**Hand-over after customer visit: moored current-profiling station**

The customer is a marine survey company that moors measuring stations for ports and wind farms. It builds and repairs its own field equipment, so its crews expect ordinary fasteners and spares. It wants a buoyant frame that floats on a tether above its anchor and carries an upward-looking acoustic current profiler. We supply frame and instrument together, ten a year.

**At sea**
- Depth to 200 m (20 bar), IP68, in salt or brackish water.
- Nine months between services, with a profile every 10 minutes from an internal 42 V battery.
- Profiles at least 40 m of water above it.
- At least 120 N of spare lift in brackish water.
- Instrument within 10° of upright in a 0.5 m/s current. The same holds in still water with the frame leaning 25° any way.

**Handling**
- At most 50 kg in air, for two people.
- At most 1.25 m across the widest diagonal and 0.7 m high, as deployed.
- Tether pull 3 kN; crane snatch 1.5 kN.
- A 250 N side knock on any buoyancy, and a 250 N hand load on the lifting gear as deployed.
- Nothing may stand in the acoustic beams once deployed.
- The battery is changed on deck with the instrument still in the frame.

**Connections**
- Tether: a 10 mm D shackle, the customer's standard.
- Deck cable: seven-pin low-profile wet-mate connector, RS-232, 20 to 50 V.

Cost matters. This is a mid-priced product, dearer than a bare buoy but well below deep-sea instruments.

The maker is a general engineering shop with an electronics bench. It mills, welds, prints, turns, cuts and folds sheet, routes plastics, bends tube and casts resin. Castings, mouldings, forgings, rubber and coatings come from outside suppliers.

---

**What the sea and the deck ask**

Three cases size the steel: 3 kN down at the tether, 1.5 kN up at the crane, and 250 N sideways on a float. Depth sizes the instrument case, at 2 MPa from outside. The 0.5 m/s current sets how the instrument is hung.

**Lift inside a low envelope**

One shaped foam buoy would need special moulding or much machining for ten sets a year. Stock centre-hole trawl floats, 275 mm across and rated for 600 m, are cheap and replaceable. Four displace about 43 litres: 43 × 1.010 × 9.81 = 426 N in brackish water. Their own weight takes 120 N and the rest about 148 N submerged, leaving 158 N. Three floats would leave about 81 N, which fails.

Floats above the instrument would add height and shade the beams. They therefore sit beside a square cage, one radially on each corner post. The diagonal over the rod ends is 1,110 mm.

**Keeping the beams upright**

A rigidly mounted instrument leans with the cage, by an estimated 11 to 13° at 0.5 m/s, which misses the 10° target. A single hinge helps in one direction only. I use two crossing axes: a ring of 345 mm outside diameter turns in two blocks under the top plate, and a split collar on the instrument turns in the ring. The ring's corners sweep a radius of 173 mm inside the plate's 180 mm opening.

Gravity is the only drive. Drag on the hanging case gives about 0.65 N m at 0.5 m/s. The instrument rights itself with about 6.6 N m × sin(tilt), so it settles near 6°. A 10 mm brass keel plate under the battery supplies half of that: 1.45 kg × 9.81 × 0.235 m = 3.3 N m. Without it the tilt would be about 11°.

Stainless pins of 9.7 mm run in 10 mm acetal bushes, wetted by the sea. Friction is about 0.2 × 40 N × 0.005 m = 0.04 N m, or a third of a degree. Screws through a groove in each pin lock it.

**A cage around the tether's pull**

The tether pulls on an 8 mm lug under a cross of 25 × 25 × 4 mm angles. With 3 kN shared by four posts, each arm carries 750 N at 240 mm, or 180 N m. The bare angle has a section modulus of about 600 mm³ and would see 300 MPa, above the roughly 220 MPa proof strength of 316L. Flats 8 mm thick inside the angles bring the middle to about 123 MPa. Where the long flat ends, the angle sees 126 MPa.

Each float rides on an 18 × 2 mm tube welded through its post. A 250 N knock gives 250 × 139.5 / 363 = 96 MPa in bending. The M12 rod inside draws the end washer down with about 10 kN, which adds 100 MPa of compression. That leaves little margin below 220 MPa, and the float's 19 mm hole limits the tube, so this stays open. Rubber pads at the poles follow the float as it shrinks at depth.

**Lifting without shading the beams**

A fixed arch would stand over the transducers. A hinged bail on two diagonal posts lifts the frame, then folds down over one float. At 1.5 kN, if its pivots took no side thrust, the apex would carry 750 N × 240 mm, or 147 MPa in 25 × 2 mm square tube.

**A case for 200 metres**

Titanium is too dear here, and aluminium would need protection beside stainless steel. PVC does not corrode and machines easily. The housing wall is 14 mm round the boards and 11 mm round the battery, where hoop stress is 2 × 2 × 86² / (86² − 75²) = 16.7 MPa in compression. Creep matters more: with the modulus halved I estimate buckling at 3.6 MPa. By a bare-plate sum, the end cap reaches about 23 MPa at the relief valve's hole and 30 MPa at the connector's. Head and cap each close on a 165 × 3.5 mm face O-ring, squeezed 23%, under four titanium M6 bolts.

The head bolts run on through feet and collar, so the instrument stays held when pressure shrinks the case away from its rubber liner.

Alkaline cells can give off gas, and 1 bar inside would push the cap off with about 2.1 kN. A titanium relief valve, opened by hand, therefore sits between the cap's raised pads, and a groove under the keel plate leads the gas to it. Its 3 mm hole lies 60 mm off centre. A bare 34 mm plate, held at the seal's 82.5 mm radius, would carry 9.9 MPa round and 7.1 MPa outward there. The hole's edge then sees 3 × 9.9 − 7.1 = 22.6 MPa, and the connector's, at the middle, 2 × 15.0 = 30.0 MPa, against a yield of about 50 MPa for PVC. Creep strength is lower, so the cap has to be worked out for it, with pads and connector well, before release.

**Sound, power and wiring**

Four 76 mm ceramics work at 600 kHz, tilted 20° and 90° apart, each on a rigid backing pad under a polyurethane window. I expect about 50 m of reach. Four round boards hang under the head: receiver, signal processor, main processor and power.

Lithium cells would last longer but complicate shipping. Twenty-eight alkaline D cells give 42 V and 450 Wh. Over nine months that is 68 mW on average. With 4 mW asleep, each 10-minute cycle may use about 38 J. Inside, a coiled cord joins the battery plate to the power board; outside there is only the capped wet-mate connector.

**Making ten a year**

Tooling would not pay back, so every made piece starts as stock. Angles and posts are sawn. Rail ends are pressed flat, so they meet round posts without coping. Lugs, washers and brackets are laser-cut. The top plate, blocks, ring and collar are routed from 25 mm acetal, which keeps them flat-sided with open features. The housing, head and cap are turned, then milled. Welded steel is passivated, and the closed posts and rails have drains.

A clamped anode protects the steel in contact with the frame: 0.31 kg × 2,000 Ah/kg × 0.8 = 496 Ah, against 0.47 m² × 0.1 A/m² × 6,570 h = 309 Ah.

**Assembly and the battery change**

The cage is welded first, then takes its floats. The instrument is closed, collared and pinned into its ring, and hung from the top plate. That unit drops onto four studs, and the bail follows.

For a new battery, the crew lashes the instrument against the front rail, opens the relief valve, undoes four nuts, and draws cap and pack out between posts 315 mm apart. The cord reaches about 240 mm, so the pack is set down before it is unplugged.

**Check against the brief**

- **Depth, 200 m and IP68:** to be tested under external pressure. Creep buckling is the main risk: PVC's nine-month modulus must be settled first, and the wall thickened if it is too low.
- **Nine months:** the anode meets it on calculation for the frame. Stainless pins and screws set in acetal don't touch it, and need a check for crevice corrosion. Battery life is to be tested, once a cycle's energy is summed against the 38 J.
- **Range, 40 m:** to be tested; about 50 m expected.
- **Spare lift, 120 N:** 158 N calculated, to be weighed in water. Each 0.25 kg on every float costs 10 N.
- **Upright within 10°:** about 6° calculated, to be tested. From about 0.65 m/s the housing meets a rail and leans with the cage.
- **Upright with the frame leaning 25°:** met; the stops come at 28° or later.
- **Mass, 50 kg:** met. The pieces add up to about 43 kg, which is the mass I state; my first budget was 38 kg.
- **Size:** met, 1,110 mm across (limit 1,250) and about 615 mm high (limit 700) with the shackle hanging, not counting the limp rope loop on the bail.
- **Tether, 3 kN:** to be tested by a proof pull on the welded cross; 126 MPa calculated in the angles.
- **Crane, 1.5 kN:** met, 147 MPa at most in the bail against about 220 MPa.
- **Side knock, 250 N:** to be tested. The float tube reaches 196 MPa with its clamping load, and the post is cut away there. That section must be calculated; if it fails, the post needs a thicker wall.
- **Hand load, 250 N:** met; the pivot bolts see most, about 235 MPa against 600 MPa yield.
- **Clear beams:** met with the bail folded. At 25° of lean its arm is about 155 mm from the instrument's axis, where the beam's edge reaches 140 mm.
- **Battery change in the frame:** met by the layout. The relief valve lets out any gas first. The cap nuts must still be eased evenly, in case the valve is fouled.
- **Shackle and deck cable:** met, with a 13 mm lug hole and the specified connector, wired for RS-232 and 20 to 50 V.
- **Ordinary fasteners and spares:** met, with ISO and DIN metric bolts and stock floats.
- **Cost:** not costed; parts and hours must be priced for ten a year.

design.py (build123d, millimetres) builds the pieces and their assembly, and ends with product, the parts list, where each made piece names the folder of its shop programs. Its other words: bodies: what moves as one, the first standing still; joins: how the copies of a body hold; joints: a tree, each at 0 in the pose drawn; holds_by: the pair that keeps a setting, or hand, or load; stops: copies that meet at the end of a range; cables: drawn only; order: each copy with the way it comes from, and how far; show: about six seconds of the product at work; slack: loose by nature, but captive; carries: the load of its use; yearly: how many are made in a year; spec: the ratings, loads, sizes and flows of such a product. Part 1 of 3:

FILE: design.py
"""Mooring float frame with a gimballed, upward-looking acoustic Doppler current profiler."""

from math import atan2, cos, degrees, hypot, pi, radians, sin, sqrt, tan

from build123d import *


# Cage: z = 0 under the base angles, on the middle of the cross
POST_PITCH = 340
POST_R = POST_PITCH / sqrt(2)
TUBE_D = 25
TUBE_WALL, POST_WALL = 2, 2.5
ANGLE, ANGLE_T, CROSS_L = 25, 4, 520  # laser-fused section with a sharp root
DRAIN_D = 5  # drains under the posts and the rails
LUG_W, LUG_T, LUG_DROP, LUG_HOLE = 35, 8, 35, 13
DOUBLER_H, DOUBLER_T, DOUBLER_L = ANGLE - ANGLE_T, 8, 140  # flats that fill the angles' legs, seal-welded all round, carry the lug's 3 kN
ANODE_D, ANODE_L, ANODE_BORE, ANODE_CHAMFER, ANODE_Z = 64, 60, 26, 6, 100  # collar anode low on the rear right post: 490 Ah, and a year at 0.1 A/m2 takes 410
ANODE_STRAP_W, ANODE_STRAP_T, ANODE_SLIT, ANODE_NOTCH_X, ANODE_SCREW_X = 25, 4, 2, 17, 25  # its screws clamp the cast-in steel straps, not the alloy that wastes
REAR_START = ANGLE_T + DOUBLER_T - ANGLE / 2
RAIL_Z, RAIL_FLAT, RAIL_DRAIN_AT = 320, 8, 60
RAIL_L = POST_PITCH - TUBE_D
VENT_D, VENT_Z, VENT_TURN = 4, 275, 45
PLATE_Z, PLATE_W, PLATE_T, PLATE_OPENING, PLATE_CORNER = 425, 440, 25, 360, 8
PLATE_TOP = PLATE_Z + PLATE_T
EDGE_R = 3
STUD_D, STUD_L, STUD_THREAD, STUD_HOLE = 10, 43, 22, 11
STUD_COLLAR, STUD_PLUG_D, STUD_PLUG_L = 5, TUBE_D - 2 * POST_WALL - 0.4, 12  # plug in the post's bore
POST_L = PLATE_Z - STUD_COLLAR - ANGLE
PLATE_WASHER_D, PLATE_WASHER_T = 36, 3
CHAMFER = 0.5

# Floats
FLOAT_D, FLOAT_L, FLOAT_Z = 275, 269, 293
FLOAT_SEAM_W, FLOAT_SEAM_H = 2, 0.5
FLOAT_WALL, FLOAT_BORE, FLOAT_TUBE_D = 12.5, 19, 37  # 3/4 inch centre hole
FLOAT_WASHER_D, FLOAT_WASHER_T = 50, 4
FLOAT_PAD_D, FLOAT_PAD_BORE, FLOAT_PAD_T, FLOAT_PAD_GAP = 48, 18.5, 6, 5  # rubber at both poles follows the float as it shrinks at depth
ROD_D, ROD_L, ROD_HOLE, ROD_END_R = 12, 350, 12.5, 555  # the greased rod only ties the washer to the boss: its inner nut is welded on as a head, its lock nut is drawn to 20 N m
BOSS_HOLE, BOSS_D, BOSS_WALL, BOSS_STUB = 18.25, 18, 2, 5  # a tube, welded through the post at both rims, carries the float
BOSS_L = BOSS_STUB + TUBE_D + FLOAT_L + 2 * FLOAT_PAD_GAP
BOSS_START = POST_R - TUBE_D / 2 - BOSS_STUB
FLOAT_R = POST_R + TUBE_D / 2 + FLOAT_PAD_GAP + FLOAT_L / 2

# Gimbal
RING_D, RING_BORE, RING_T = 345, 290, 25
COLLAR_D = 280
PIVOT_FLAT = 0.5  # lands for the bushes' flanges
PIVOT_GAP = (RING_BORE - COLLAR_D) / 2
PIVOT_BORE, PIN_D, PIN_SEAT_L, PIN_L = 12, 11.9, 24, 52  # the seat stops on a step in the ring's bore
JOURNAL_D, JOURNAL_BORE = 9.7, 10  # the journal runs wet, with room for the ring's sag on deck
PIN_PULL_THREAD, PIN_PULL_DEPTH = 5, 6  # for a puller at overhaul: the pins stay in for a battery change
PIN_GROOVE_D, PIN_GROOVE_W = 8, 4.5  # a screw passes through the ring and this groove as a cotter
COTTER_D, COTTER_L, COTTER_HOLE, COTTER_R = 4, 25, 4.1, RING_D / 2 - 13
COTTER_SINK_D, COTTER_SINK_H = 8, 4.5
COTTER_NUT_SINK_D = 13  # its washer and lock nut are sunk in the ring's underside
PIVOT_STEP_R = COTTER_R - PIN_SEAT_L / 2
COTTER_OFF = (PIN_GROOVE_D + COTTER_D) / 2 + 0.1
THRUST_D, THRUST_T = 22, PIVOT_GAP - 0.3  # flange of the bush
BUSH_SEAT, BUSH_PRESS, BUSH_L = 14, 0.08, 20
DOWEL_D, DOWEL_L, DOWEL_DEPTH = 6, 20, 12
BLOCK_IN = RING_D / 2 - PIVOT_FLAT + PIVOT_GAP
BLOCK_W, BLOCK_L, BLOCK_T, BLOCK_CORNER = PLATE_W / 2 - BLOCK_IN, 80, 25, 5
BLOCK_BOLT_X, BLOCK_BOLT_Y, M8_HOLE = 197, 25, 9
BLOCK_DOWEL_X, BLOCK_DOWEL_Y = 210, 32
BLOCK_SINK_D, BLOCK_SINK_H = 17, 3.6  # takes the bolt's two washers
BLOCK_SEAT, GIMBAL_Z = PLATE_Z - BLOCK_T + BLOCK_SINK_H, PLATE_Z - BLOCK_T / 2
CLAMP_BOLT_X, CLAMP_FACE_Y, CLAMP_NOTCH_X, CLAMP_NOTCH_R = 118, 45, 104, 5.5
COLLAR_DOWEL_X = 101  # the halves close face to face on two dowels
COLLAR_BORE_DEPTH, FLUSH_D, FLUSH_R = 27, 5, 116
LINER_T, LINER_W, LINER_GAP, LINER_SQUEEZE = 2, 42, 2, 0.3

# Bail
BRACKET_W, BRACKET_L, BRACKET_H, BRACKET_T, BRACKET_BEND_R = 50, 40, 41, 5, 5
REST_L, REST_W, REST_H = 25, 8, 12  # the folded bail lies on it
BAIL_TUBE = 25
BAIL_WALL, BAIL_CORNER = 2, 3
BAIL_KNEE, BAIL_NOSE, BAIL_ANGLE, BAIL_DROOP = 45, 11, 37, 2
BAIL_ARM_L = POST_R / sin(radians(BAIL_ANGLE))
BAIL_APEX = BAIL_KNEE + POST_R / tan(radians(BAIL_ANGLE))
FORK_W, FORK_END = 20, 2
BAIL_HOLE, BAIL_BOLT_L, BAIL_BOLT_THREAD = 8.5, 65, 22
BAIL_H = BRACKET_T + REST_H + BAIL_TUBE / 2 + round(BRACKET_L / 2 * tan(radians(BAIL_DROOP)), 1)
BAIL_SPACER_D, BAIL_SPACER_T = 16, (BRACKET_W - BAIL_TUBE) / 2 - BRACKET_T - 0.5

# Shackle: 10 mm straight D pattern
SHACKLE_D, SHACKLE_GAP, SHACKLE_REACH, SHACKLE_EYE, SHACKLE_DROOP = 10, 20, 42, 20, 4
ROPE_D = 12

# Profiler housing: z = 0 on its lower seal face
HOUSING_D, HOUSING_L, HOUSING_FILLET, RIM_CHAMFER = 172, 312, 2, 1
HOUSING_BORE, BAY_D, BAY_L = 144, 150, 165  # the wall is 14 round the boards and 11 round the battery
SEAT_D, SEAT_L, SPIGOT_D = 152, 22, 151.7
HEAD_D, HEAD_FLANGE_T, HEAD_BOLT_R = 228, 18, 102
HEAD_BOLT_L, HEAD_BOLT_XY = 90, HEAD_BOLT_R / sqrt(2)  # the head's bolts run on through feet and collar, and hold the profiler down
MOUNT_TURN = 16  # spare mounting holes in the flange, to both sides of each bolt
CAP_D, CAP_FLANGE_T, CAP_BOLT_R = 202, 12, 94
M6_HOLE = 6.6
SEAL_BORE, SEAL_CORD, SEAL_GROOVE_W, SEAL_GROOVE_H = 165, 3.5, 4.7, 2.7  # face groove for O-ring 165 x 3.5
SEAL_GROOVE_R = (SEAL_BORE + SEAL_GROOVE_W) / 2
FOOT_D, FOOT_H = 25, 21
FOOT_RECESS_D, FOOT_RECESS_H, FOOT_HEX, FOOT_HEX_H, FOOT_HEX_R = 14, 3.7, 10.3, 8.7, 1  # takes the washers, and holds the flange nut while its bolt is turned from above
FOOT_KEY_W, FOOT_KEY_H, FOOT_KEY_FROM = 6.3, 4, 4.5  # sits in the collar's slot, so that the foot can't turn
LINER_D = HOUSING_D + 2 * LINER_T
COLLAR_BORE = LINER_D - 2 * LINER_SQUEEZE

# Head: z = 0 on its seal face
HEAD_H, HEAD_BLEND, CREST_BLEND, BEAM_ANGLE, BEAM_R, BEAM_Z = 52, 2, 12, 20, 67, 34
HEAD_SPIGOT = 10
WINDOW_D = 90
WINDOW_T, WELL_D, CERAMIC_D, CERAMIC_T, PAD_D, PAD_T, BEAM_LEAD_HOLE = 5, 80, 76, 3.4, 79.6, 5, 5  # 600 kHz stack
WELL_DEPTH, PAD_HOLE = WINDOW_T + CERAMIC_T + PAD_T, BEAM_LEAD_HOLE + 1
POT_D, POT_DEPTH = 10, 12  # a cup of epoxy round each ceramic's leads is a second barrier behind the window
TAB_R, PAD_GROOVE_W, PAD_GROOVE_H = 35, 3, 3  # the front electrode wraps round the rim to a tab on the back, whose lead lies in a groove of the pad
NOTCH_AT, NOTCH_R, NOTCH_FLOOR, NOTCH_BLEND = 58, 10, 10, 4
RECESS_D, RECESS_DEPTH = 32, 12
COVER_D, COVER_T, COVER_SCREW_R, COVER_THREAD_L, M3_HOLE = 31.5, 8, 12, 10, 3.4
SENSOR_D, SENSOR_H, SENSOR_LEAD_HOLE = 15, 8, 9
PROBE_AT, PROBE_HEAD_D, PROBE_SINK_D, PROBE_SINK_H = (17, -17), 7.5, 8, 1.5
PROBE_D, PROBE_L, PROBE_LEAD_HOLE, PROBE_LEAD_IN = 6, 15, 5.7, 0.3
PROBE_SEAL_AT, PROBE_GROOVE_D, PROBE_GROOVE_W = 4, 4.5, 1.4  # for O-ring 4.5 x 1

# End cap: z = 0 on its seal face, x along the connector's channel
CAP_T, CAP_PAD_H, CAP_LUG_W, CAP_BLEND = 14, 16, 44, 4
CAP_SPIGOT, CAP_PAD_BACK, CAP_PAD_R = 20, 55, 10
CAP_CHANNEL, CAP_WAIST, CAP_FLARE = 36, 20, 30  # the channel opens at the connector's nose, for fingers beside the plug
CAP_MOUNT_R, CAP_THREAD_L = 88, 12
VALVE_R, VALVE_THREAD, VALVE_L, VALVE_H, VALVE_PORT = 60, 10, 10, 6, 3  # relief valve, in the channel behind the connector; the pads stand higher
CONNECTOR_THREAD, CONNECTOR_HOLE, CONNECTOR_WELL_D, CONNECTOR_WELL_H = 12.7, 13, 30, 10  # 1/2-20 UNF bulkhead
CONNECTOR_W, CONNECTOR_H, CONNECTOR_NOSE, CONNECTOR_PIN_L, DUMMY_L = 25, 13, 20, 14, 36
DUMMY_CORNER, STRAP_CORD, STRAP_SUNK = 8, 2.5, 0.8  # a stretched rubber ring lies in grooves round connector and plug

# Battery and boards
# To change the battery, the profiler is lashed to the front rail; end cap and pack are drawn out between the front posts, set down, and unplugged at the battery plate
KEEL_D, KEEL_T = 148, 10  # brass under the pack keeps the profiler plumb in a current
CELL_D, CELL_H, CELL_INNER_R, CELL_OUTER_R = 33, 61.5, 23.6, 56.5  # IEC LR20
PACK_D, PACK_CARD, PACK_CHANNEL = 147, 2, 13
PACK_H = 2 * CELL_H + 3 * PACK_CARD
PACK_POST_Y, PACK_POST_L, PACK_LEAD_Y = 38, 170, -16
PACK_PLATE_D, PACK_PLATE_T, DESICCANT_X = 140, 5, -40
PANEL_AT, PANEL_W, PANEL_H, PANEL_FOOT, PANEL_T, PANEL_CORNER = (30, -7), 52, 19, 18, 1.5, 2  # an angle on the battery plate carries the sockets for pack and bulkhead
PANEL_HOLES, M4_HOLE, M4_SINK_D = [(11, -21), (11, 21)], 4.5, 9
PANEL_SCREWS = [(PANEL_AT[0] + x, PANEL_AT[1] + y) for x, y in PANEL_HOLES]
INLINE_PITCH, INLINE_L, INLINE_H, INLINE_Z, INLINE_PLUG_L, INLINE_NOSE = 3, 17, 7.4, 11, 8, 6  # Molex Micro-Fit 3.0, two rows; a plug passes the pack's channel
INLINE_WALL, INLINE_EAR, INLINE_BARB, INLINE_PLAY = 1.5, 0.8, 0.5, 0.1
INLINE_Y = {2: PACK_LEAD_Y - PANEL_AT[1], 4: -PANEL_AT[1]}  # by ways
CORD_D, COIL_R, COIL_PITCH, COIL_Z, COIL_TURNS = 5, 17, 5.2, 16, 5.25  # a retractile cord joins the battery plate to the power board
CLIP_W, CLIP_T, CLIP_OFF = 10, 1, 10
CLIP_Z = CORD_D / 2 + CLIP_T
BOARD_D, BOARD_T, BOARD_HOLE, BOARD_HOLE_R, STANDOFF_H, STANDOFF_THREAD = 140, 1.6, 4.3, 61, 20, 8
LEAD_PORT_D, LEAD_PORT_R, SENSOR_PORT_D = 10, 44, 14
STACK_AT, STACK_W, STACK_PITCH, STACK_ROWS = (0, -59), 5, 2.54, 16
SOCKET_PITCH, SOCKET_W, SOCKET_H, PLUG_TOP = 2.5, 5.8, 7, 9.8  # JST XH
LEAD_LOOP, CORE_D = 14, 1.2
CORE_X, CORE_BEND_R = SOCKET_PITCH / 2, 4.5
PROBE_PORT = (PROBE_AT[0], -PROBE_AT[1])
BEAM_PORTS = [(LEAD_PORT_R * x, LEAD_PORT_R * y) for x, y in ((1, 0), (0, -1), (-1, 0), (0, 1))]
BEAM_TURNS = [-90 * k for k in range(4)]
BEAM_SOCKETS = [(x - y * LEAD_LOOP / LEAD_PORT_R, y + x * LEAD_LOOP / LEAD_PORT_R) for x, y in BEAM_PORTS]
PROBE_SOCKET, PRESSURE_SOCKET = (PROBE_PORT[0] - LEAD_LOOP, PROBE_PORT[1]), (0, -LEAD_LOOP)
BATTERY_SOCKET, SERIAL_SOCKET = (30, -30), (0, 0)
COMPASS_AT, COMPASS_W, COMPASS_L, COMPASS_H = (0, 50), 25, 40, 12  # on the signal board, across the stack from the power board's coils
COMPASS_SCREW_X, COMPASS_HOLE = 16, 3.2
COMPASS_SCREWS = [(COMPASS_AT[0] + x, COMPASS_AT[1]) for x in (-COMPASS_SCREW_X, COMPASS_SCREW_X)]

# ISO fasteners, by thread
PITCH = {3: 0.5, 4: 0.7, 5: 0.8, 6: 1, 8: 1.25, 10: 1.5, 12: 1.75}
FLATS = {4: 7, 6: 10, 8: 13, 10: 16, 12: 18}
BOLT_HEAD = {6: 4, 8: 5.3}
NUT_H = {4: 3.2, 6: 5.2, 8: 6.8, 10: 8.4, 12: 10.8}
WASHER = {4: (4.3, 9, 0.8), 6: (6.4, 12, 1.6), 8: (8.4, 16, 1.6), 12: (13, 24, 2.5)}
WASHER_T, WIDE_WASHER_D = WASHER[6][2], 18
SPRING_WASHER = {6: (6.3, 11.8, 1.6), 8: (8.3, 14.8, 2)}
WASHERS_T = {d: WASHER_T + SPRING_WASHER[d][2] for d in (6, 8)}
PAN_HEAD = {3: (5.6, 2.4), 4: (8, 3.1)}
SUNK_HEAD = {4: 8.96}

HEEL_Y = (CROSS_L / 2 - ANGLE / 2 + ANGLE_T) / sqrt(2)
LEAN = degrees(atan2(LUG_DROP + LUG_W / 2, HEEL_Y - LUG_T / 2))
PIVOT_H = GIMBAL_Z * cos(radians(LEAN)) + HEEL_Y * sin(radians(LEAN))

ON = (Align.CENTER, Align.CENTER, Align.MIN)
UNDER = (Align.CENTER, Align.CENTER, Align.MAX)


def section(points):
    """A half section (r, z) for a revolve about Z."""
    with BuildSketch(Plane.XZ) as sketch:
        Polygon(*points, align=None)
    return sketch.sketch


def tapped_hole(d, depth):
    """A blind thread at the present locations, on a core hole three pitches deeper."""
    Cylinder(d / 2, depth, align=UNDER, mode=Mode.SUBTRACT)
    Cylinder((d - PITCH[d]) / 2, depth + 3 * PITCH[d], align=UNDER, mode=Mode.SUBTRACT)


def dowel_hole():
    """A blind, reamed hole with a lead-in, at the present locations."""
    CounterSinkHole(DOWEL_D / 2, DOWEL_D / 2 + CHAMFER, DOWEL_DEPTH, 90)


def rims(part):
    """The outer edges of a flat piece's top and bottom faces."""
    return [edge for face in (part.faces().sort_by(Axis.Z)[k] for k in (0, -1)) for edge in face.outer_wire().edges()]


def make_disc(d, bore, t, edge=0):
    with BuildPart() as disc:
        Cylinder(d / 2, t, align=ON)
        if edge:
            chamfer(disc.edges().filter_by(GeomType.CIRCLE), edge)
        Hole(bore / 2)
    return disc.part


# ---- Cage


def make_angle(start, end, drains):
    """Equal angle along X; its Z flange is the top of the cross."""
    with BuildPart() as angle:
        with BuildSketch(Plane.YZ.offset(start)):
            Polygon((0, 0), (ANGLE, 0), (ANGLE, ANGLE_T), (ANGLE_T, ANGLE_T), (ANGLE_T, ANGLE), (0, ANGLE), align=None)
        extrude(amount=end - start)
        with Locations(*[Pos(x, 0, ANGLE / 2) * Rot(90, 0, 0) for x in drains]):
            Hole(DRAIN_D / 2)
    return angle.part


def make_long_angle():
    return make_angle(-CROSS_L / 2, CROSS_L / 2, (-POST_R, POST_R))


def make_front_angle():
    return make_angle(-CROSS_L / 2, -ANGLE / 2, (-POST_R,))


def make_rear_angle():
    with BuildPart() as angle:
        add(make_angle(REAR_START, CROSS_L / 2, (POST_R,)))
        Box(ANGLE, ANGLE_T, ANGLE, align=(Align.CENTER, Align.MIN, Align.MIN), mode=Mode.SUBTRACT)  # cope under the long angle
    return angle.part


def make_doubler(length):
    """z = 0 on the face that stays bare."""
    with BuildPart() as flat:
        Box(length, DOUBLER_H, DOUBLER_T, align=ON)
    return flat.part


def make_long_doubler():
    return make_doubler(2 * DOUBLER_L)


def make_short_doubler():
    return make_doubler(DOUBLER_L)


def make_anode_strap():
    """Half of a clamp round the post, which is Z; the slit lies along X."""
    with BuildPart() as strap:
        with BuildSketch():
            Circle(TUBE_D / 2 + ANODE_STRAP_T)
            Rectangle(ANODE_D, ANODE_SLIT + 2 * ANODE_STRAP_T)
            Circle(TUBE_D / 2, mode=Mode.SUBTRACT)
            with Locations((0, ANODE_SLIT / 2)):
                Rectangle(2 * ANODE_D, ANODE_D, align=(Align.CENTER, Align.MIN), mode=Mode.INTERSECT)
        extrude(amount=ANODE_STRAP_W / 2, both=True)
        with Locations(Plane.XZ):
            with GridLocations(2 * ANODE_SCREW_X, 0, 2, 1):
                Hole(M6_HOLE / 2)
        with Locations(*[Rot(0, 0, turn) * Rot(0, 90, 0) for turn in (50, 130)]):  # the alloy runs into these holes and keys on
            Cylinder(M6_HOLE / 2, ANODE_D, align=ON, mode=Mode.SUBTRACT)
    return strap.part


def make_anode():
    """Half of the collar, cast on its strap, with a notch at each ear."""
    with BuildPart() as anode:
        Cylinder(ANODE_D / 2, ANODE_L)
        chamfer(anode.edges().filter_by(GeomType.CIRCLE), ANODE_CHAMFER)
        Hole(ANODE_BORE / 2)
        split(bisect_by=Plane.ZX.offset(ANODE_SLIT / 2))
        with GridLocations(2 * ANODE_NOTCH_X + ANODE_D, 0, 2, 1):
            Box(ANODE_D, ANODE_D, ANODE_STRAP_W, mode=Mode.SUBTRACT)
        add(make_anode_strap(), mode=Mode.SUBTRACT)
    return anode.part


def make_mooring_lug():
    with BuildPart() as lug:
        with BuildSketch():
            Circle(LUG_W / 2)
            Rectangle(LUG_W, LUG_DROP, align=(Align.CENTER, Align.MIN))
        extrude(amount=LUG_T)
        Hole(LUG_HOLE / 2)
    return lug.part


def make_post():
    with BuildPart() as post:
        Cylinder(TUBE_D / 2, POST_L, align=ON)
        Hole(TUBE_D / 2 - POST_WALL)
        with Locations(Pos(0, 0, FLOAT_Z - ANGLE) * Rot(0, 90, 0)):
            Cylinder(BOSS_HOLE / 2, 2 * TUBE_D, mode=Mode.SUBTRACT)
        with Locations(Pos(0, 0, VENT_Z - ANGLE) * Rot(0, 0, VENT_TURN) * Rot(0, 90, 0)):
            Cylinder(VENT_D / 2, TUBE_D, align=ON, mode=Mode.SUBTRACT)
    return post.part


def make_post_stud():
    """z = 0 on the shoulder that carries the top plate."""
    tip, foot = STUD_D / 2, -STUD_COLLAR - STUD_PLUG_L
    with BuildPart() as stud:
        revolve(section([(0, foot), (STUD_PLUG_D / 2 - 1, foot), (STUD_PLUG_D / 2, foot + 1), (STUD_PLUG_D / 2, -STUD_COLLAR), (TUBE_D / 2, -STUD_COLLAR),
                         (TUBE_D / 2, 0), (tip, 0), (tip, STUD_L - 1), (tip - 1, STUD_L), (0, STUD_L)]), Axis.Z)
    return stud.part


def make_rail():
    """Tube along X, with both ends pressed shut and upright."""
    wide, taper, end = pi * (TUBE_D - TUBE_WALL) / 2 + TUBE_WALL, 1.2 * TUBE_D, RAIL_L / 2
    with BuildPart() as rail:
        for wall, mode in ((0, Mode.ADD), (TUBE_WALL, Mode.SUBTRACT)):
            with BuildSketch(Plane.YZ):
                Circle(TUBE_D / 2 - wall)
            extrude(amount=end - RAIL_FLAT - taper, mode=mode)
            with BuildSketch(Plane.YZ.offset(end - RAIL_FLAT - taper)):
                SlotOverall(TUBE_D - 2 * wall + 0.02, TUBE_D - 2 * wall, rotation=90)
            with BuildSketch(Plane.YZ.offset(end - RAIL_FLAT)):
                SlotOverall(wide - 2 * wall, max(2 * (TUBE_WALL - wall), 0.2), rotation=90)
            loft(ruled=True, mode=mode)
        with BuildSketch(Plane.YZ.offset(end - RAIL_FLAT)):
            SlotOverall(wide, 2 * TUBE_WALL, rotation=90)
        extrude(amount=RAIL_FLAT)
        with Locations((end - RAIL_DRAIN_AT, 0, 0)):
            Cylinder(DRAIN_D / 2, TUBE_D, align=UNDER, mode=Mode.SUBTRACT)
        mirror(about=Plane.YZ)
    return rail.part


def make_float_boss():
    return make_disc(BOSS_D, BOSS_D - 2 * BOSS_WALL, BOSS_L, CHAMFER)


def make_float():
    """Centre-hole trawl float: two ABS halves, welded round the equator and at the tube."""
    with BuildPart() as ball:
        with BuildSketch(Plane.XZ):
            Circle(FLOAT_D / 2)
            Rectangle(FLOAT_D + 2 * FLOAT_SEAM_H, FLOAT_SEAM_W)
            Circle(FLOAT_D / 2 - FLOAT_WALL, mode=Mode.SUBTRACT)
            Rectangle(FLOAT_TUBE_D, FLOAT_D - FLOAT_WALL)
            with Locations((FLOAT_BORE / 2, 0)):
                Rectangle(FLOAT_D, FLOAT_L, align=(Align.MIN, Align.CENTER), mode=Mode.INTERSECT)
        revolve(axis=Axis.Z)
    return ball.part


def make_float_pad():
    return make_disc(FLOAT_PAD_D, FLOAT_PAD_BORE, FLOAT_PAD_T)


def make_float_washer():
    return make_disc(FLOAT_WASHER_D, ROD_HOLE, FLOAT_WASHER_T)


def make_plate_washer():
    return make_disc(PLATE_WASHER_D, STUD_HOLE, PLATE_WASHER_T)


def make_top_plate():
    with BuildPart() as plate:
        with BuildSketch():
            RectangleRounded(PLATE_W, PLATE_W, PLATE_CORNER)
            Circle(PLATE_OPENING / 2, mode=Mode.SUBTRACT)
        extrude(amount=PLATE_T)
        fillet(plate.edges().filter_by(Plane.XY), EDGE_R)
        with GridLocations(POST_PITCH, POST_PITCH, 2, 2):
            Hole(STUD_HOLE / 2)
        with GridLocations(2 * BLOCK_BOLT_X, 2 * BLOCK_BOLT_Y, 2, 2):
            Hole(M8_HOLE / 2)
        with Locations(Rot(180, 0, 0)):
            with GridLocations(2 * BLOCK_DOWEL_X, 2 * BLOCK_DOWEL_Y, 2, 2):
                dowel_hole()
    return plate.part


# ---- Gimbal


def make_bearing_block():
    """The pitch axis is X; x = 0 is the thrust face."""
    with BuildPart() as block:
        with BuildSketch():
            RectangleRounded(BLOCK_W, BLOCK_L, BLOCK_CORNER, align=(Align.MIN, Align.CENTER))
        extrude(amount=BLOCK_T / 2, both=True)
        fillet(block.edges().group_by(Axis.Z)[0], EDGE_R)
        with Locations(*[Pos(BLOCK_BOLT_X - BLOCK_IN, y, -BLOCK_T / 2) * Rot(180, 0, 0) for y in (-BLOCK_BOLT_Y, BLOCK_BOLT_Y)]):
            CounterBoreHole(M8_HOLE / 2, BLOCK_SINK_D / 2, BLOCK_SINK_H)
        with Locations(*[(BLOCK_DOWEL_X - BLOCK_IN, y, BLOCK_T / 2) for y in (-BLOCK_DOWEL_Y, BLOCK_DOWEL_Y)]):
            dowel_hole()
        with Locations(Rot(0, -90, 0)):
            CounterSinkHole(BUSH_SEAT / 2, BUSH_SEAT / 2 + CHAMFER, counter_sink_angle=90)
    return block.part


COTTERS = [place * Pos(0, -COTTER_OFF, 0) for place in PolarLocations(COTTER_R, 4)]


def make_gimbal_ring():
    with BuildPart() as ring:
        with BuildSketch() as opening:
            Circle(RING_BORE / 2)
            Rectangle(RING_D, RING_BORE - 2 * PIVOT_FLAT, mode=Mode.INTERSECT)
        with BuildSketch() as outline:
            Circle(RING_D / 2)
            Rectangle(RING_D - 2 * PIVOT_FLAT, 2 * RING_D, mode=Mode.INTERSECT)
        extrude(outline.sketch, amount=RING_T / 2, both=True)
        fillet(rims(ring), EDGE_R)
        extrude(opening.sketch, amount=RING_T, both=True, mode=Mode.SUBTRACT)
        for turn, r in zip((0, 90, 180, 270), 2 * (RING_D / 2 - PIVOT_FLAT, RING_D / 2)):
            with Locations(Rot(0, 0, turn) * Pos(r, 0, 0) * Rot(0, 90, 0)):
                CounterSinkHole(PIVOT_BORE / 2, PIVOT_BORE / 2 + CHAMFER, r - PIVOT_STEP_R, 90)
        with Locations(*[place * Rot(0, 90, 0) for place in PolarLocations(PIVOT_STEP_R, 4)]):
            CounterSinkHole(JOURNAL_BORE / 2, PIVOT_BORE / 2, PIN_SEAT_L / 2, 118)
        with Locations(*[place * Pos(0, 0, RING_T / 2) for place in COTTERS]):
            CounterBoreHole(COTTER_HOLE / 2, COTTER_SINK_D / 2, COTTER_SINK_H)
        with Locations(*[place * Pos(0, 0, -RING_T / 2) for place in COTTERS]):
            Cylinder(COTTER_NUT_SINK_D / 2, COTTER_SINK_H, align=ON, mode=Mode.SUBTRACT)
    return ring.part


def make_gimbal_pin():
    """z = 0 on the free end of the seat."""
    r, journal, e = PIN_D / 2, JOURNAL_D / 2, CHAMFER
    with BuildPart() as pin:
        revolve(section([(0, 0), (r - e, 0), (r, -e), (r, e - PIN_SEAT_L), (r - e, -PIN_SEAT_L), (journal, -PIN_SEAT_L),
                         (journal, 1 - PIN_L), (journal - 1, -PIN_L), (0, -PIN_L)]), Axis.Z)
        with BuildSketch(Plane.XZ):
            with Locations((PIN_GROOVE_D / 2, -PIN_SEAT_L / 2)):
                Rectangle(r, PIN_GROOVE_W, align=(Align.MIN, Align.CENTER))
        revolve(axis=Axis.Z, mode=Mode.SUBTRACT)
        tapped_hole(PIN_PULL_THREAD, PIN_PULL_DEPTH)
    return pin.part


def make_pivot_bush():
    """z = 0 on the flange's thrust face."""
    bore, body, flange, top, e = JOURNAL_BORE / 2, (BUSH_SEAT + BUSH_PRESS) / 2, THRUST_D / 2, THRUST_T + BUSH_L, CHAMFER
    with BuildPart() as bush:
        revolve(section([(bore + e, 0), (flange - e, 0), (flange, e), (flange, THRUST_T), (body, THRUST_T), (body, top - e), (body - e, top), (bore, top), (bore, e)]), Axis.Z)
    return bush.part


def collar_outline():
    with BuildSketch() as outline:
        Circle(COLLAR_D / 2)
        Circle(COLLAR_BORE / 2, mode=Mode.SUBTRACT)
        Rectangle(2 * COLLAR_D, COLLAR_D / 2 - PIVOT_FLAT, align=(Align.CENTER, Align.MIN), mode=Mode.INTERSECT)
        with Locations(*[(side * (CLAMP_NOTCH_X + COLLAR_D / 2), CLAMP_FACE_Y + COLLAR_D / 2) for side in (-1, 1)]):
            RectangleRounded(COLLAR_D, COLLAR_D, CLAMP_NOTCH_R, mode=Mode.SUBTRACT)
    return outline.sketch


def make_collar_half():
    """The roll axis is Y."""
    with BuildPart() as half:
        extrude(collar_outline(), amount=RING_T / 2, both=True)
        with BuildSketch():  # slots that slide over the head's bolts and the feet's keys
            with GridLocations(2 * HEAD_BOLT_XY, 0, 2, 1):
                SlotCenterToCenter(2 * HEAD_BOLT_XY, M6_HOLE, rotation=90)
        extrude(amount=RING_T, both=True, mode=Mode.SUBTRACT)
        with Locations(*[Pos(x, CLAMP_FACE_Y, 0) * Rot(-90, 0, 0) for x in (-CLAMP_BOLT_X, CLAMP_BOLT_X)]):
            Hole(M8_HOLE / 2)
        with Locations(*[Pos(x, 0, 0) * Rot(90, 0, 0) for x in (-COLLAR_DOWEL_X, COLLAR_DOWEL_X)]):
            dowel_hole()
        with Locations(Pos(0, COLLAR_D / 2 - PIVOT_FLAT, 0) * Rot(-90, 0, 0)):
            CounterSinkHole(BUSH_SEAT / 2, BUSH_SEAT / 2 + CHAMFER, COLLAR_BORE_DEPTH, 90)
        with Locations((0, FLUSH_R)):
            Cylinder(FLUSH_D / 2, RING_T, align=ON, mode=Mode.SUBTRACT)
    return half.part


def make_liner():
    """A rubber strip, wrapped round the housing."""
    with BuildPart() as liner:
        revolve(section([(HOUSING_D / 2, 0), (LINER_D / 2, 0), (LINER_D / 2, LINER_W), (HOUSING_D / 2, LINER_W)]), Axis.Z, 360 - LINER_GAP)
    return liner.part


# ---- Bail and shackle


def make_bail_bracket():
    """The bail's bolt lies along X."""
    with BuildPart() as bracket:
        with BuildSketch(Plane.XZ):
            RectangleRounded(BRACKET_W, 2 * BRACKET_H, BRACKET_BEND_R + BRACKET_T, align=(Align.CENTER, Align.MIN))
            with Locations((0, BRACKET_T)):
                RectangleRounded(BRACKET_W - 2 * BRACKET_T, 2 * BRACKET_H, BRACKET_BEND_R, align=(Align.CENTER, Align.MIN), mode=Mode.SUBTRACT)
            Rectangle(BRACKET_W, BRACKET_H, align=(Align.CENTER, Align.MIN), mode=Mode.INTERSECT)
        extrude(amount=BRACKET_L / 2, both=True)
        fillet(bracket.edges().filter_by(Axis.X).group_by(Axis.Z)[-1], EDGE_R)
        Hole(STUD_HOLE / 2)
        with Locations(Pos(0, 0, BAIL_H) * Rot(0, 90, 0)):
            Cylinder(BAIL_HOLE / 2, 2 * BRACKET_W, mode=Mode.SUBTRACT)
    return bracket.part


def make_bail_rest():
    with BuildPart() as rest:
        Box(REST_L, REST_W, REST_H)
    return rest.part


def make_bail_tube(start, end, start_mitre, end_mitre):
    """Square tube along X, mitred so that +Y is its short side."""
    a, b = (BAIL_TUBE * tan(radians(mitre)) for mitre in (start_mitre, end_mitre))
    with BuildPart() as tube:
        with BuildSketch(Plane.YZ.offset(start - 2 * BAIL_TUBE)):
            RectangleRounded(BAIL_TUBE, BAIL_TUBE, BAIL_CORNER)
            RectangleRounded(BAIL_TUBE - 2 * BAIL_WALL, BAIL_TUBE - 2 * BAIL_WALL, BAIL_CORNER - BAIL_WALL, mode=Mode.SUBTRACT)
        extrude(amount=end - start + 4 * BAIL_TUBE)
        with BuildSketch():
            Polygon((start - a, -BAIL_TUBE), (end + b, -BAIL_TUBE), (end - b, BAIL_TUBE), (start + a, BAIL_TUBE), align=None)
        extrude(amount=BAIL_TUBE, both=True, mode=Mode.INTERSECT)
    return tube.part


def make_bail_leg():
    with BuildPart() as leg:
        add(make_bail_tube(-BAIL_NOSE, BAIL_KNEE, 0, BAIL_ANGLE / 2))
        with BuildSketch():  # the fork swings over the post's stud
            SlotCenterPoint((-BAIL_TUBE, 0), (FORK_END, 0), FORK_W)
        extrude(amount=BAIL_TUBE, both=True, mode=Mode.SUBTRACT)
        with Locations(Plane.XZ):
            Cylinder(BAIL_HOLE / 2, 2 * BAIL_TUBE, mode=Mode.SUBTRACT)
    return leg.part


def make_bail_arm():
    return make_bail_tube(0, BAIL_ARM_L, BAIL_ANGLE / 2, 90 - BAIL_ANGLE)


def make_bail_spacer():
    return make_disc(BAIL_SPACER_D, BAIL_HOLE, BAIL_SPACER_T, CHAMFER)


def make_shackle_bow():
    """The pin lies along Z, the crown toward +X."""
    r = (SHACKLE_GAP + SHACKLE_D) / 2
    with BuildPart() as bow:
        with BuildLine(Plane.XZ):
            Line((0, r), (SHACKLE_REACH, r))
            ThreePointArc((SHACKLE_REACH, r), (SHACKLE_REACH + r, 0), (SHACKLE_REACH, -r))
            Line((SHACKLE_REACH, -r), (0, -r))
        with BuildSketch(Plane.YZ):
            with Locations((0, r)):
                Circle(SHACKLE_D / 2 - 0.2)
        sweep()
        with Locations((0, 0, r), (0, 0, -r)):
            Cylinder(SHACKLE_EYE / 2, SHACKLE_D)
        Hole(SHACKLE_D / 2)
    return bow.part


def make_shackle_pin():
    reach = SHACKLE_GAP / 2 + SHACKLE_D
    with BuildPart() as pin:
        Cylinder(SHACKLE_D / 2, 2 * reach)
        with Locations((0, 0, reach)):
            Cylinder(7, 3, align=ON)
        with BuildSketch(Plane.XZ):
            with Locations((0, reach + 8)):
                Circle(7)
                Circle(2, mode=Mode.SUBTRACT)
        extrude(amount=2.5, both=True)
    return pin.part


# ---- Profiler


def seal_groove():
    with BuildSketch() as groove:
        Circle(SEAL_GROOVE_R + SEAL_GROOVE_W / 2)
        Circle(SEAL_GROOVE_R - SEAL_GROOVE_W / 2, mode=Mode.SUBTRACT)
    return groove.sketch


def make_housing():
    """The head's O-ring lies in the upper flange, so that its groove faces up while the head goes on."""
    tube, bore, bay, seat, cap, head, e = HOUSING_D / 2, HOUSING_BORE / 2, BAY_D / 2, SEAT_D / 2, CAP_D / 2, HEAD_D / 2, RIM_CHAMFER
    top, neck = HOUSING_L, HOUSING_L - HEAD_FLANGE_T
    with BuildPart() as housing:
        with BuildSketch(Plane.XZ) as wall:
            Polygon((seat + e, 0), (cap - e, 0), (cap, e), (cap, CAP_FLANGE_T), (tube, CAP_FLANGE_T), (tube, neck), (head, neck), (head, top - e), (head - e, top), (seat + e, top),
                    (seat, top - e), (seat, top - SEAT_L), (bore, top - SEAT_L - (seat - bore)), (bore, BAY_L), (bay, BAY_L), (bay, SEAT_L + (seat - bay)), (seat, SEAT_L), (seat, e), align=None)
            fillet(wall.vertices().filter_by_position(Axis.X, tube, head).filter_by_position(Axis.Y, CAP_FLANGE_T, neck), HOUSING_FILLET)
        revolve(axis=Axis.Z)
        extrude(Pos(0, 0, top) * seal_groove(), amount=-SEAL_GROOVE_H, mode=Mode.SUBTRACT)
        with PolarLocations(CAP_BOLT_R, 4, 45):
            Hole(M6_HOLE / 2, CAP_FLANGE_T)
        with Locations(*[Pos(0, 0, top) * Rot(0, 0, turn) for turn in (-MOUNT_TURN, 0, MOUNT_TURN)]):
            with PolarLocations(HEAD_BOLT_R, 4, 45):
                Hole(M6_HOLE / 2, HEAD_FLANGE_T)
    return housing.part


def beam_face(k):
    """The middle of window k, with z along its beam."""
    return Rot(0, 0, 90 * k) * Pos(BEAM_R, 0, BEAM_Z) * Rot(0, BEAM_ANGLE, 0)


def make_head():
    rim, spigot, e, floor = HEAD_D / 2, SPIGOT_D / 2, RIM_CHAMFER, HEAD_H - RECESS_DEPTH
    with BuildPart() as head:
        revolve(section([(0, -HEAD_SPIGOT), (spigot - e, -HEAD_SPIGOT), (spigot, e - HEAD_SPIGOT), (spigot, 0), (rim - e, 0), (rim, e), (rim, HEAD_H), (0, HEAD_H)]), Axis.Z)
        with Locations(*map(beam_face, range(4))):
            Box(2 * HEAD_D, 2 * HEAD_D, HEAD_H, align=ON, mode=Mode.SUBTRACT)
        fillet(head.edges().filter_by(lambda edge: edge.geom_type == GeomType.LINE and edge.center().Z > BEAM_Z), CREST_BLEND)
        with BuildPart(mode=Mode.SUBTRACT) as notches:
            with BuildSketch(Plane.XY.offset(NOTCH_FLOOR)):
                with GridLocations(2 * NOTCH_AT + rim, 2 * NOTCH_AT + rim, 2, 2):
                    RectangleRounded(rim, rim, NOTCH_R)
            extrude(amount=HEAD_H)
            fillet(notches.edges().group_by(Axis.Z)[0], NOTCH_BLEND)
        roof = head.faces().filter_by(lambda face: face.normal_at().Z > 0.9 and face.center().Z > NOTCH_FLOOR + NOTCH_BLEND)
        fillet(roof.edges().filter_by(lambda edge: hypot(edge.center().X, edge.center().Y) > BEAM_R), HEAD_BLEND)
        with Locations(*map(beam_face, range(4))):
            CounterBoreHole(WELL_D / 2, WINDOW_D / 2, WINDOW_T, WELL_DEPTH)
            CounterBoreHole(BEAM_LEAD_HOLE / 2, POT_D / 2, WELL_DEPTH + POT_DEPTH, HEAD_H)
        with PolarLocations(HEAD_BOLT_R, 4, 45):
            Hole(M6_HOLE / 2)
        with Locations((0, 0, HEAD_H)):
            Hole(RECESS_D / 2, RECESS_DEPTH)
            with Locations(PROBE_AT):
                CounterBoreHole(PROBE_LEAD_HOLE / 2, PROBE_SINK_D / 2, PROBE_SINK_H)
        with Locations((*PROBE_AT, HEAD_H - PROBE_SINK_H)):
            CounterSinkHole(PROBE_D / 2, PROBE_D / 2 + PROBE_LEAD_IN, PROBE_L + 1, 90)
        with Locations((0, 0, floor)):
            CounterSinkHole(SENSOR_D / 2, SENSOR_D / 2 + CHAMFER, SENSOR_H, 90)
            Hole(SENSOR_LEAD_HOLE / 2)
            with PolarLocations(COVER_SCREW_R, 2, 45):
                tapped_hole(3, COVER_THREAD_L)
        with Locations(Pos(0, 0, -HEAD_SPIGOT) * Rot(180, 0, 0)):
            with PolarLocations(BOARD_HOLE_R, 4, 45):
                tapped_hole(4, STANDOFF_THREAD + 2)
    return head.part


def make_window():
    """Polyurethane, poured over and round the ceramic."""
    with BuildPart() as window:
        revolve(section([(0, 0), (0, -WINDOW_T), (CERAMIC_D / 2, -WINDOW_T), (CERAMIC_D / 2, -WINDOW_T - CERAMIC_T), (WELL_D / 2, -WINDOW_T - CERAMIC_T),
                         (WELL_D / 2, -WINDOW_T), (WINDOW_D / 2, -WINDOW_T), (WINDOW_D / 2, 0)]), Axis.Z)
    return window.part


def make_ceramic():
    with BuildPart() as ceramic:
        Cylinder(CERAMIC_D / 2, CERAMIC_T, align=ON)
    return ceramic.part


def pad_groove():
    """From the pad's middle out through its rim, on its top face."""
    with BuildSketch() as groove:
        Rectangle(PAD_D, PAD_GROOVE_W, align=(Align.MIN, Align.CENTER))
    return groove.sketch


def make_backing_pad():
    """Rigid and light: it bears the sea's pressure on the ceramic, and reflects the sound."""
    with BuildPart() as pad:
        add(make_disc(PAD_D, PAD_HOLE, PAD_T))
        extrude(Pos(0, 0, PAD_T) * pad_groove(), amount=-PAD_GROOVE_H, mode=Mode.SUBTRACT)
    return pad.part


def make_lead_seal():
    """Epoxy, injected from inside the head round the laid leads until it shows at the groove's mouth; water behind a torn window presses it onto the floor of its cup."""
    with BuildPart() as seal:
        with BuildSketch(Plane.XY.offset(PAD_T)):
            add(pad_groove())
            Circle(PAD_D / 2, mode=Mode.INTERSECT)
        extrude(amount=-PAD_GROOVE_H)
        Cylinder(PAD_HOLE / 2, PAD_T, align=ON)
        Cylinder(POT_D / 2, POT_DEPTH, align=UNDER)
        with Locations((-CORE_X, 0)):
            Hole(CORE_D / 2)
        with BuildLine(Plane.XZ):
            FilletPolyline((CORE_X, -POT_DEPTH), (CORE_X, CORE_BEND_R), (TAB_R, CORE_BEND_R), radius=CORE_BEND_R)
        with BuildSketch(Plane.XY.offset(-POT_DEPTH)):
            with Locations((CORE_X, 0)):
                Circle(CORE_D / 2)
        sweep(mode=Mode.SUBTRACT)
    return seal.part


def make_pressure_sensor():
    r, groove = SENSOR_D / 2 - 0.05, SENSOR_D / 2 - 1.2
    with BuildPart() as sensor:
        revolve(section([(0, 0), (r, 0), (r, 3), (groove, 3), (groove, 5), (r, 5), (r, SENSOR_H), (r - 2, SENSOR_H), (r - 2, SENSOR_H - 1), (0, SENSOR_H - 1)]), Axis.Z)
    return sensor.part


def make_sensor_cover():
    with BuildPart() as cover:
        Cylinder(COVER_D / 2, COVER_T, align=ON)
        chamfer(cover.edges().sort_by(Axis.Z)[-1], CHAMFER)
        Hole(4 / 2)  # M4 for the port screw
        with PolarLocations(COVER_SCREW_R, 2, 45):
            Hole(M3_HOLE / 2)
    return cover.part


def make_port_screw():
    with BuildPart() as screw:
        Cylinder(2, COVER_T, align=UNDER)
        Cylinder(3.5, 2.6, align=ON)
        Hole(0.6)
        with Locations((0, 0, 2.6)):
            Box(7, 1.2, 1.1, align=UNDER, mode=Mode.SUBTRACT)
    return screw.part


def make_thermistor():
    """z = 0 under its head, which the sea presses onto a spot face."""
    r, head, groove = PROBE_D / 2 - 0.05, PROBE_HEAD_D / 2, PROBE_GROOVE_D / 2
    upper, lower = PROBE_GROOVE_W / 2 - PROBE_SEAL_AT, -PROBE_GROOVE_W / 2 - PROBE_SEAL_AT
    with BuildPart() as probe:
        revolve(section([(0, -PROBE_L), (r - CHAMFER, -PROBE_L), (r, CHAMFER - PROBE_L), (r, lower), (groove, lower), (groove, upper), (r, upper), (r, 0),
                         (head, 0), (head, PROBE_SINK_H), (head - 1.5, PROBE_SINK_H + 1), (0, PROBE_SINK_H + 1)]), Axis.Z)
    return probe.part


def cap_pad():
    """One raised pad beside the connector's channel, run on past the rim."""
    side, far = CAP_LUG_W / sqrt(2), CAP_D / 2
    half = [(CAP_WAIST, CAP_CHANNEL / 2), (far, CAP_CHANNEL / 2 + (far - CAP_WAIST) * tan(radians(CAP_FLARE))), (far - side, far), (CAP_PAD_BACK - side, CAP_PAD_BACK)]
    with BuildSketch() as pad:
        Polygon(*half, *[(-x, y) for x, y in reversed(half)], align=None)
        fillet(pad.vertices().filter_by_position(Axis.X, -CAP_PAD_BACK, CAP_PAD_BACK), CAP_PAD_R)
    return pad.sketch


def make_end_cap():
    rim, spigot, e, sole = CAP_D / 2, SPIGOT_D / 2, RIM_CHAMFER, -CAP_T - CAP_PAD_H
    with BuildPart() as cap:
        with Locations((0, 0, -CAP_T)):
            Cylinder(CAP_D, CAP_T + CAP_SPIGOT, align=ON)
        with BuildSketch(Plane.XY.offset(sole)):
            add(cap_pad())
            mirror(about=Plane.XZ)
        extrude(amount=CAP_PAD_H)
        fillet(cap.faces().filter_by(Plane.XY).group_by(Axis.Z)[1][0].inner_wires().edges(), CAP_BLEND)
        revolve(section([(0, sole), (rim, sole), (rim, -e), (rim - e, 0), (spigot, 0), (spigot, CAP_SPIGOT - e), (spigot - e, CAP_SPIGOT), (0, CAP_SPIGOT)]), Axis.Z, mode=Mode.INTERSECT)
        extrude(seal_groove(), amount=-SEAL_GROOVE_H, mode=Mode.SUBTRACT)
        with PolarLocations(CAP_BOLT_R, 4):
            Hole(M6_HOLE / 2)
        with Locations((0, 0, CAP_SPIGOT)):
            CounterBoreHole(CONNECTOR_HOLE / 2, CONNECTOR_WELL_D / 2, CONNECTOR_WELL_H)
            with PolarLocations(PACK_POST_Y, 2, 90):
                tapped_hole(6, CAP_THREAD_L + 2)
        with Locations(Pos(0, 0, sole) * Rot(180, 0, 0)):
            with PolarLocations(CAP_MOUNT_R, 4, 45):
                tapped_hole(6, CAP_THREAD_L)
        with Locations(Pos(-VALVE_R, 0, -CAP_T) * Rot(180, 0, 0)):
            tapped_hole(VALVE_THREAD, VALVE_L + 2)
            Hole(VALVE_PORT / 2)
    return cap.part


def make_flange_foot():
    """z = 0 against the flange; the key lies toward -Y."""
    with BuildPart() as foot:
        Cylinder(FOOT_D / 2, FOOT_H, align=UNDER)
        chamfer(foot.edges().filter_by(GeomType.CIRCLE), RIM_CHAMFER)
        with BuildSketch(Plane.XY.offset(-FOOT_H)):
            Circle(FOOT_D / 2 - RIM_CHAMFER)
            with Locations((0, -FOOT_KEY_FROM)):
                Rectangle(FOOT_KEY_W, FOOT_D, align=(Align.CENTER, Align.MAX), mode=Mode.INTERSECT)
        extrude(amount=-FOOT_KEY_H)
        CounterBoreHole(M6_HOLE / 2, FOOT_RECESS_D / 2, FOOT_RECESS_H)
        with BuildSketch() as pocket:
            RegularPolygon(FOOT_HEX / 2, 6, major_radius=False)
            fillet(pocket.vertices(), FOOT_HEX_R)
        extrude(amount=-FOOT_HEX_H, mode=Mode.SUBTRACT)
    return foot.part

def connector_pins():
    """Seven pins in two rows, as (y, z)."""
    return [(5.5 * (k - 1.5), -4) for k in range(4)] + [(5.5 * (k - 1), -9) for k in range(3)]


def make_plug_strap():
    """A rubber ring as it lies stretched round connector and plug, in the connector's frame."""
    out, z = STRAP_CORD / 2 - STRAP_SUNK, -CONNECTOR_H / 2
    half, end, corner = CONNECTOR_W / 2 + out, CONNECTOR_NOSE + DUMMY_L + out, DUMMY_CORNER + out
    with BuildPart() as strap:
        with BuildLine(Plane.XY.offset(z)):
            FilletPolyline((0, half), (end, half), (end, -half), (0, -half), radius=corner)
            ThreePointArc((0, -half), (-half, 0), (0, half))
        with BuildSketch(Plane.YZ):
            with Locations((half, z)):
                Circle(STRAP_CORD / 2)
        sweep()
    return strap.part


def make_connector():
    """Low-profile wet-mate bulkhead; z = 0 on its seal face."""
    with BuildPart() as connector:
        Cylinder(CONNECTOR_W / 2, CONNECTOR_H, align=UNDER)
        Box(CONNECTOR_NOSE, CONNECTOR_W, CONNECTOR_H, align=(Align.MIN, Align.CENTER, Align.MAX))
        revolve(section([(7.75, 0), (7.75, -1.15), (9.85, -1.15), (9.85, 0)]), Axis.Z, mode=Mode.SUBTRACT)
        Cylinder(CONNECTOR_THREAD / 2, CAP_T + CAP_SPIGOT - 1, align=ON)
        with BuildSketch(Plane.YZ.offset(CONNECTOR_NOSE)):
            with Locations(*connector_pins()):
                Circle(1.5)
        extrude(amount=CONNECTOR_PIN_L)
        add(make_plug_strap(), mode=Mode.SUBTRACT)
    return connector.part


def make_connector_nut():
    with BuildPart() as nut:
        add(make_hexagon(19, 6))
        Hole(CONNECTOR_THREAD / 2)
    return nut.part


def make_dummy_plug():
    with BuildPart() as plug:
        Box(DUMMY_L, CONNECTOR_W, CONNECTOR_H, align=(Align.MIN, Align.CENTER, Align.MAX))
        fillet(plug.edges().filter_by(Axis.Z).group_by(Axis.X)[-1], DUMMY_CORNER)
        with BuildSketch(Plane.YZ):
            with Locations(*connector_pins()):
                Circle(1.48)
        extrude(amount=CONNECTOR_PIN_L + 1, mode=Mode.SUBTRACT)
        with Locations((-CONNECTOR_NOSE, 0)):
            add(make_plug_strap(), mode=Mode.SUBTRACT)
    return plug.part


def make_relief_valve():
    """z = 0 on its seal face; its knob is pulled to let gas out."""
    with BuildPart() as valve:
        add([make_hexagon(19, VALVE_H), make_rod(VALVE_THREAD, VALVE_L)])
        revolve(section([(5.75, 0), (7.85, 0), (7.85, 1.15), (5.75, 1.15)]), Axis.Z, mode=Mode.SUBTRACT)
        with Locations((0, 0, VALVE_H)):
            Cylinder(4, 3, align=ON)
        with Locations((0, 0, VALVE_H + 3)):
            Cylinder(6, 3, align=ON)
        with Locations((0, 0, -VALVE_L)):
            Cylinder(VALVE_PORT / 2, VALVE_L + VALVE_H / 2, align=ON, mode=Mode.SUBTRACT)
    return valve.part


def make_keel_plate():
    with BuildPart() as keel:
        add(make_disc(KEEL_D, PACK_CHANNEL, KEEL_T))
        Box(2 * KEEL_D, VALVE_PORT, 1, align=ON, mode=Mode.SUBTRACT)  # a groove underneath leads gas to the relief valve
        with PolarLocations(PACK_POST_Y, 2, 90):
            Hole(M6_HOLE / 2)
    return keel.part


def make_battery_pack():
    """Two tiers of fourteen D cells in series, between cards."""
    with BuildPart() as pack:
        with Locations(*[(0, 0, k * (CELL_H + PACK_CARD)) for k in range(3)]):
            Cylinder(PACK_D / 2, PACK_CARD, align=ON)
        with BuildSketch():
            with PolarLocations(CELL_OUTER_R, 10):
                Circle(CELL_D / 2)
            with PolarLocations(CELL_INNER_R, 4, 45):
                Circle(CELL_D / 2)
        extrude(amount=PACK_H)
        Hole(PACK_CHANNEL / 2)
        with PolarLocations(PACK_POST_Y, 2, 90):
            Hole(M6_HOLE / 2)
    return pack.part


def battery_plate_outline():
    """The slot passes both plugs when the plate is lifted off."""
    with BuildSketch() as outline:
        Circle(PACK_PLATE_D / 2)
        with Locations((0, PACK_LEAD_Y / 2)):
            SlotCenterToCenter(abs(PACK_LEAD_Y), PACK_CHANNEL, rotation=90, mode=Mode.SUBTRACT)
        with PolarLocations(PACK_POST_Y, 2, 90):
            Circle(M6_HOLE / 2, mode=Mode.SUBTRACT)
    return outline.sketch


def make_battery_plate():
    with BuildPart() as plate:
        extrude(battery_plate_outline(), amount=PACK_PLATE_T)
        with Locations(*[Pos(*at) * Rot(180, 0, 0) for at in PANEL_SCREWS]):
            CounterSinkHole(M4_HOLE / 2, M4_SINK_D / 2, counter_sink_angle=90)
    return plate.part


def inline_width(ways):
    """Across a plug; its socket is a wall wider on each side."""
    return INLINE_PITCH * ways / 2 + 0.9


def panel_window(ways):
    return inline_width(ways) + 2 * (INLINE_WALL + INLINE_PLAY), INLINE_H + 2 * INLINE_PLAY


def make_socket_panel():
    """x = 0 on the face toward the plugs, z = 0 under the foot."""
    with BuildPart() as panel:
        with BuildSketch(Plane.XZ) as angle:
            Polygon((0, 0), (PANEL_FOOT, 0), (PANEL_FOOT, PANEL_T), (PANEL_T, PANEL_T), (PANEL_T, PANEL_H), (0, PANEL_H), align=None)
            fillet(angle.vertices().sort_by_distance((0, 0, 0))[1], PANEL_T)
            fillet(angle.vertices().sort_by_distance((0, 0, 0))[0], 2 * PANEL_T)
        extrude(amount=PANEL_W / 2, both=True)
        fillet(panel.edges().filter_by(Axis.X).group_by(Axis.Z)[-1] + panel.edges().filter_by(Axis.Z).group_by(Axis.X)[-1], PANEL_CORNER)
        with Locations(*PANEL_HOLES):
            Hole(M4_HOLE / 2)
        with BuildSketch(Plane.YZ):
            for ways, y in INLINE_Y.items():
                with Locations((y, INLINE_Z)):
                    Rectangle(*panel_window(ways))
        extrude(amount=PANEL_T, mode=Mode.SUBTRACT)
    return panel.part


def make_inline_plug(ways):
    """In its socket's frame: it comes from -X, and its latch hooks behind the socket's catch."""
    mouth, top = -INLINE_L / 2, INLINE_H / 2
    with BuildPart() as plug:
        with BuildSketch(Plane.YZ.offset(mouth)) as nose:
            Rectangle(inline_width(ways) - 0.6, INLINE_H - 1.6)
            chamfer(nose.vertices().group_by(Axis.Y)[0], 0.8)  # key
        extrude(amount=INLINE_NOSE)
        with Locations((mouth, 0)):
            Box(INLINE_PLUG_L, inline_width(ways), INLINE_H, align=(Align.MAX, Align.CENTER, Align.CENTER))
        with BuildSketch(Plane.XZ):
            with Locations((mouth, top)):
                Polygon((-2.5, 0), (-1, 0), (-1, 1.4), (4.1, 1.4), (4.1, 0.3), (5, 0.3), (6, 2.4), (-7, 2.4), (-7, 1.4), (-2.5, 1.4), align=None)
        extrude(amount=1.5, both=True)
    return plug.part


def make_inline_socket(ways):
    """x = 0 on the panel: the flange lies before it, and two ears snap out behind it."""
    end, side, barb = INLINE_L / 2, inline_width(ways) / 2 + INLINE_WALL, PANEL_T + INLINE_PLAY
    ear, inner = side - INLINE_EAR, side - INLINE_WALL
    with BuildPart() as socket:
        with BuildSketch():
            Polygon((end, 0), (end, side), (barb + 3, side), (barb, side + INLINE_BARB), (barb, ear), (end - 1, ear), (end - 1, inner), (1, inner), (1, side),
                    (0, side), (0, side + 1.5), (-1.5, side + 1.5), (-1.5, side), (-end, side), (-end, 0), align=None)
            mirror(about=Plane.XZ)
        extrude(amount=INLINE_H / 2, both=True)
        with BuildSketch(Plane.XZ):
            with Locations((-end, INLINE_H / 2)):
                Polygon((1.5, 0), (4, 0), (4, 1.2), align=None)  # catch
        extrude(amount=0.7, both=True)
        add(make_inline_plug(ways), mode=Mode.SUBTRACT)
    return socket.part


def make_cord_clip():
    """P-clip as drawn shut on the cord, which lies along Y; the screw is Z."""
    with BuildPart() as clip:
        with BuildSketch(Plane.XZ):
            with Locations((-CLIP_OFF, 0)):
                Rectangle(CLIP_OFF + CLIP_W / 2, 2 * CLIP_T, align=Align.MIN)
            with Locations((-CLIP_OFF, CLIP_Z)):
                Circle(CLIP_Z)
                Circle(CORD_D / 2, mode=Mode.SUBTRACT)
        extrude(amount=CLIP_W / 2, both=True)
        fillet(clip.edges().filter_by(Axis.Z).group_by(Axis.X)[-1], CLIP_W / 2 - 1)
        Hole(M4_HOLE / 2)
    return clip.part


def make_desiccant():
    with BuildPart() as bag:
        Box(35, 55, 12, align=ON)
        fillet(bag.edges(), 4)
    return bag.part


def make_board(ports=()):
    """A bare round board, with holes (x, y, d) for leads or screws."""
    with BuildPart() as board:
        Cylinder(BOARD_D / 2, BOARD_T, align=ON)
        with PolarLocations(BOARD_HOLE_R, 4, 45):
            Hole(BOARD_HOLE / 2)
        for x, y, d in ports:
            with Locations((x, y)):
                Hole(d / 2)
    return board.part


RECEIVER_PORTS = [(0, 0, SENSOR_PORT_D), *[(x, y, LEAD_PORT_D) for x, y in (PROBE_PORT, *BEAM_PORTS)]]


def make_receiver_board():
    return make_board(RECEIVER_PORTS)


def make_signal_board():
    return make_board([(x, y, COMPASS_HOLE) for x, y in COMPASS_SCREWS])


def make_processor_board():
    return make_board()


def make_power_board():
    return make_board()


def make_standoff():
    with BuildPart() as standoff:
        with BuildSketch():
            RegularPolygon(7 / 2, 6, major_radius=False)
        extrude(amount=STANDOFF_H)
        Cylinder(2, STANDOFF_THREAD, align=UNDER)
        with Locations((0, 0, STANDOFF_H)):
            Hole(2, STANDOFF_THREAD + 2)
    return standoff.part


def make_stack_socket():
    with BuildPart() as socket:
        Box(STACK_ROWS * STACK_PITCH, STACK_W, STANDOFF_H, align=ON)
        with Locations((0, 0, STANDOFF_H)):
            with GridLocations(STACK_PITCH, STACK_PITCH, STACK_ROWS, 2):
                Box(1, 1, 6, align=UNDER, mode=Mode.SUBTRACT)
    return socket.part


def make_lead_plug(ways):
    with BuildPart() as plug:
        with Locations((0, 0, 2)):
            Box(SOCKET_PITCH * ways + 0.7, SOCKET_W - 1.7, PLUG_TOP - 2, align=ON)
            Box(1, SOCKET_W / 2, PLUG_TOP - 2, align=(Align.CENTER, Align.MIN, Align.MIN))  # key
    return plug.part


def make_lead_socket(ways):
    with BuildPart() as socket:
        Box(SOCKET_PITCH * ways + 2.4, SOCKET_W, SOCKET_H, align=ON)
        add(make_lead_plug(ways), mode=Mode.SUBTRACT)
    return socket.part


def make_compass():
    with BuildPart() as compass:
        Box(COMPASS_L, COMPASS_W, COMPASS_H / 2, align=ON)
        Cylinder(COMPASS_W / 2 - 2, COMPASS_H, align=ON)
        with GridLocations(2 * COMPASS_SCREW_X, 0, 2, 1):
            Hole(3 / 2)  # M3
    return compass.part


# ---- Standard parts


def make_hexagon(flats, h):
    corner, edge = flats / sqrt(3), 0.06 * flats
    with BuildPart() as hexagon:
        with BuildSketch():
            RegularPolygon(flats / 2, 6, major_radius=False)
        extrude(amount=h)
        revolve(section([(0, 0), (flats / 2, 0), (corner + 0.1, edge), (corner + 0.1, h - edge), (flats / 2, h), (0, h)]), Axis.Z, mode=Mode.INTERSECT)
    return hexagon.part


def make_rod(d, length):
    with BuildPart() as rod:
        Cylinder(d / 2, length, align=UNDER)
        chamfer(rod.edges().sort_by(Axis.Z)[0], min(0.12 * d, 0.6))
    return rod.part


def make_dowel():
    with BuildPart() as dowel:
        Cylinder(DOWEL_D / 2, DOWEL_L, align=ON)
        chamfer(dowel.edges().filter_by(GeomType.CIRCLE), 0.6)
    return dowel.part
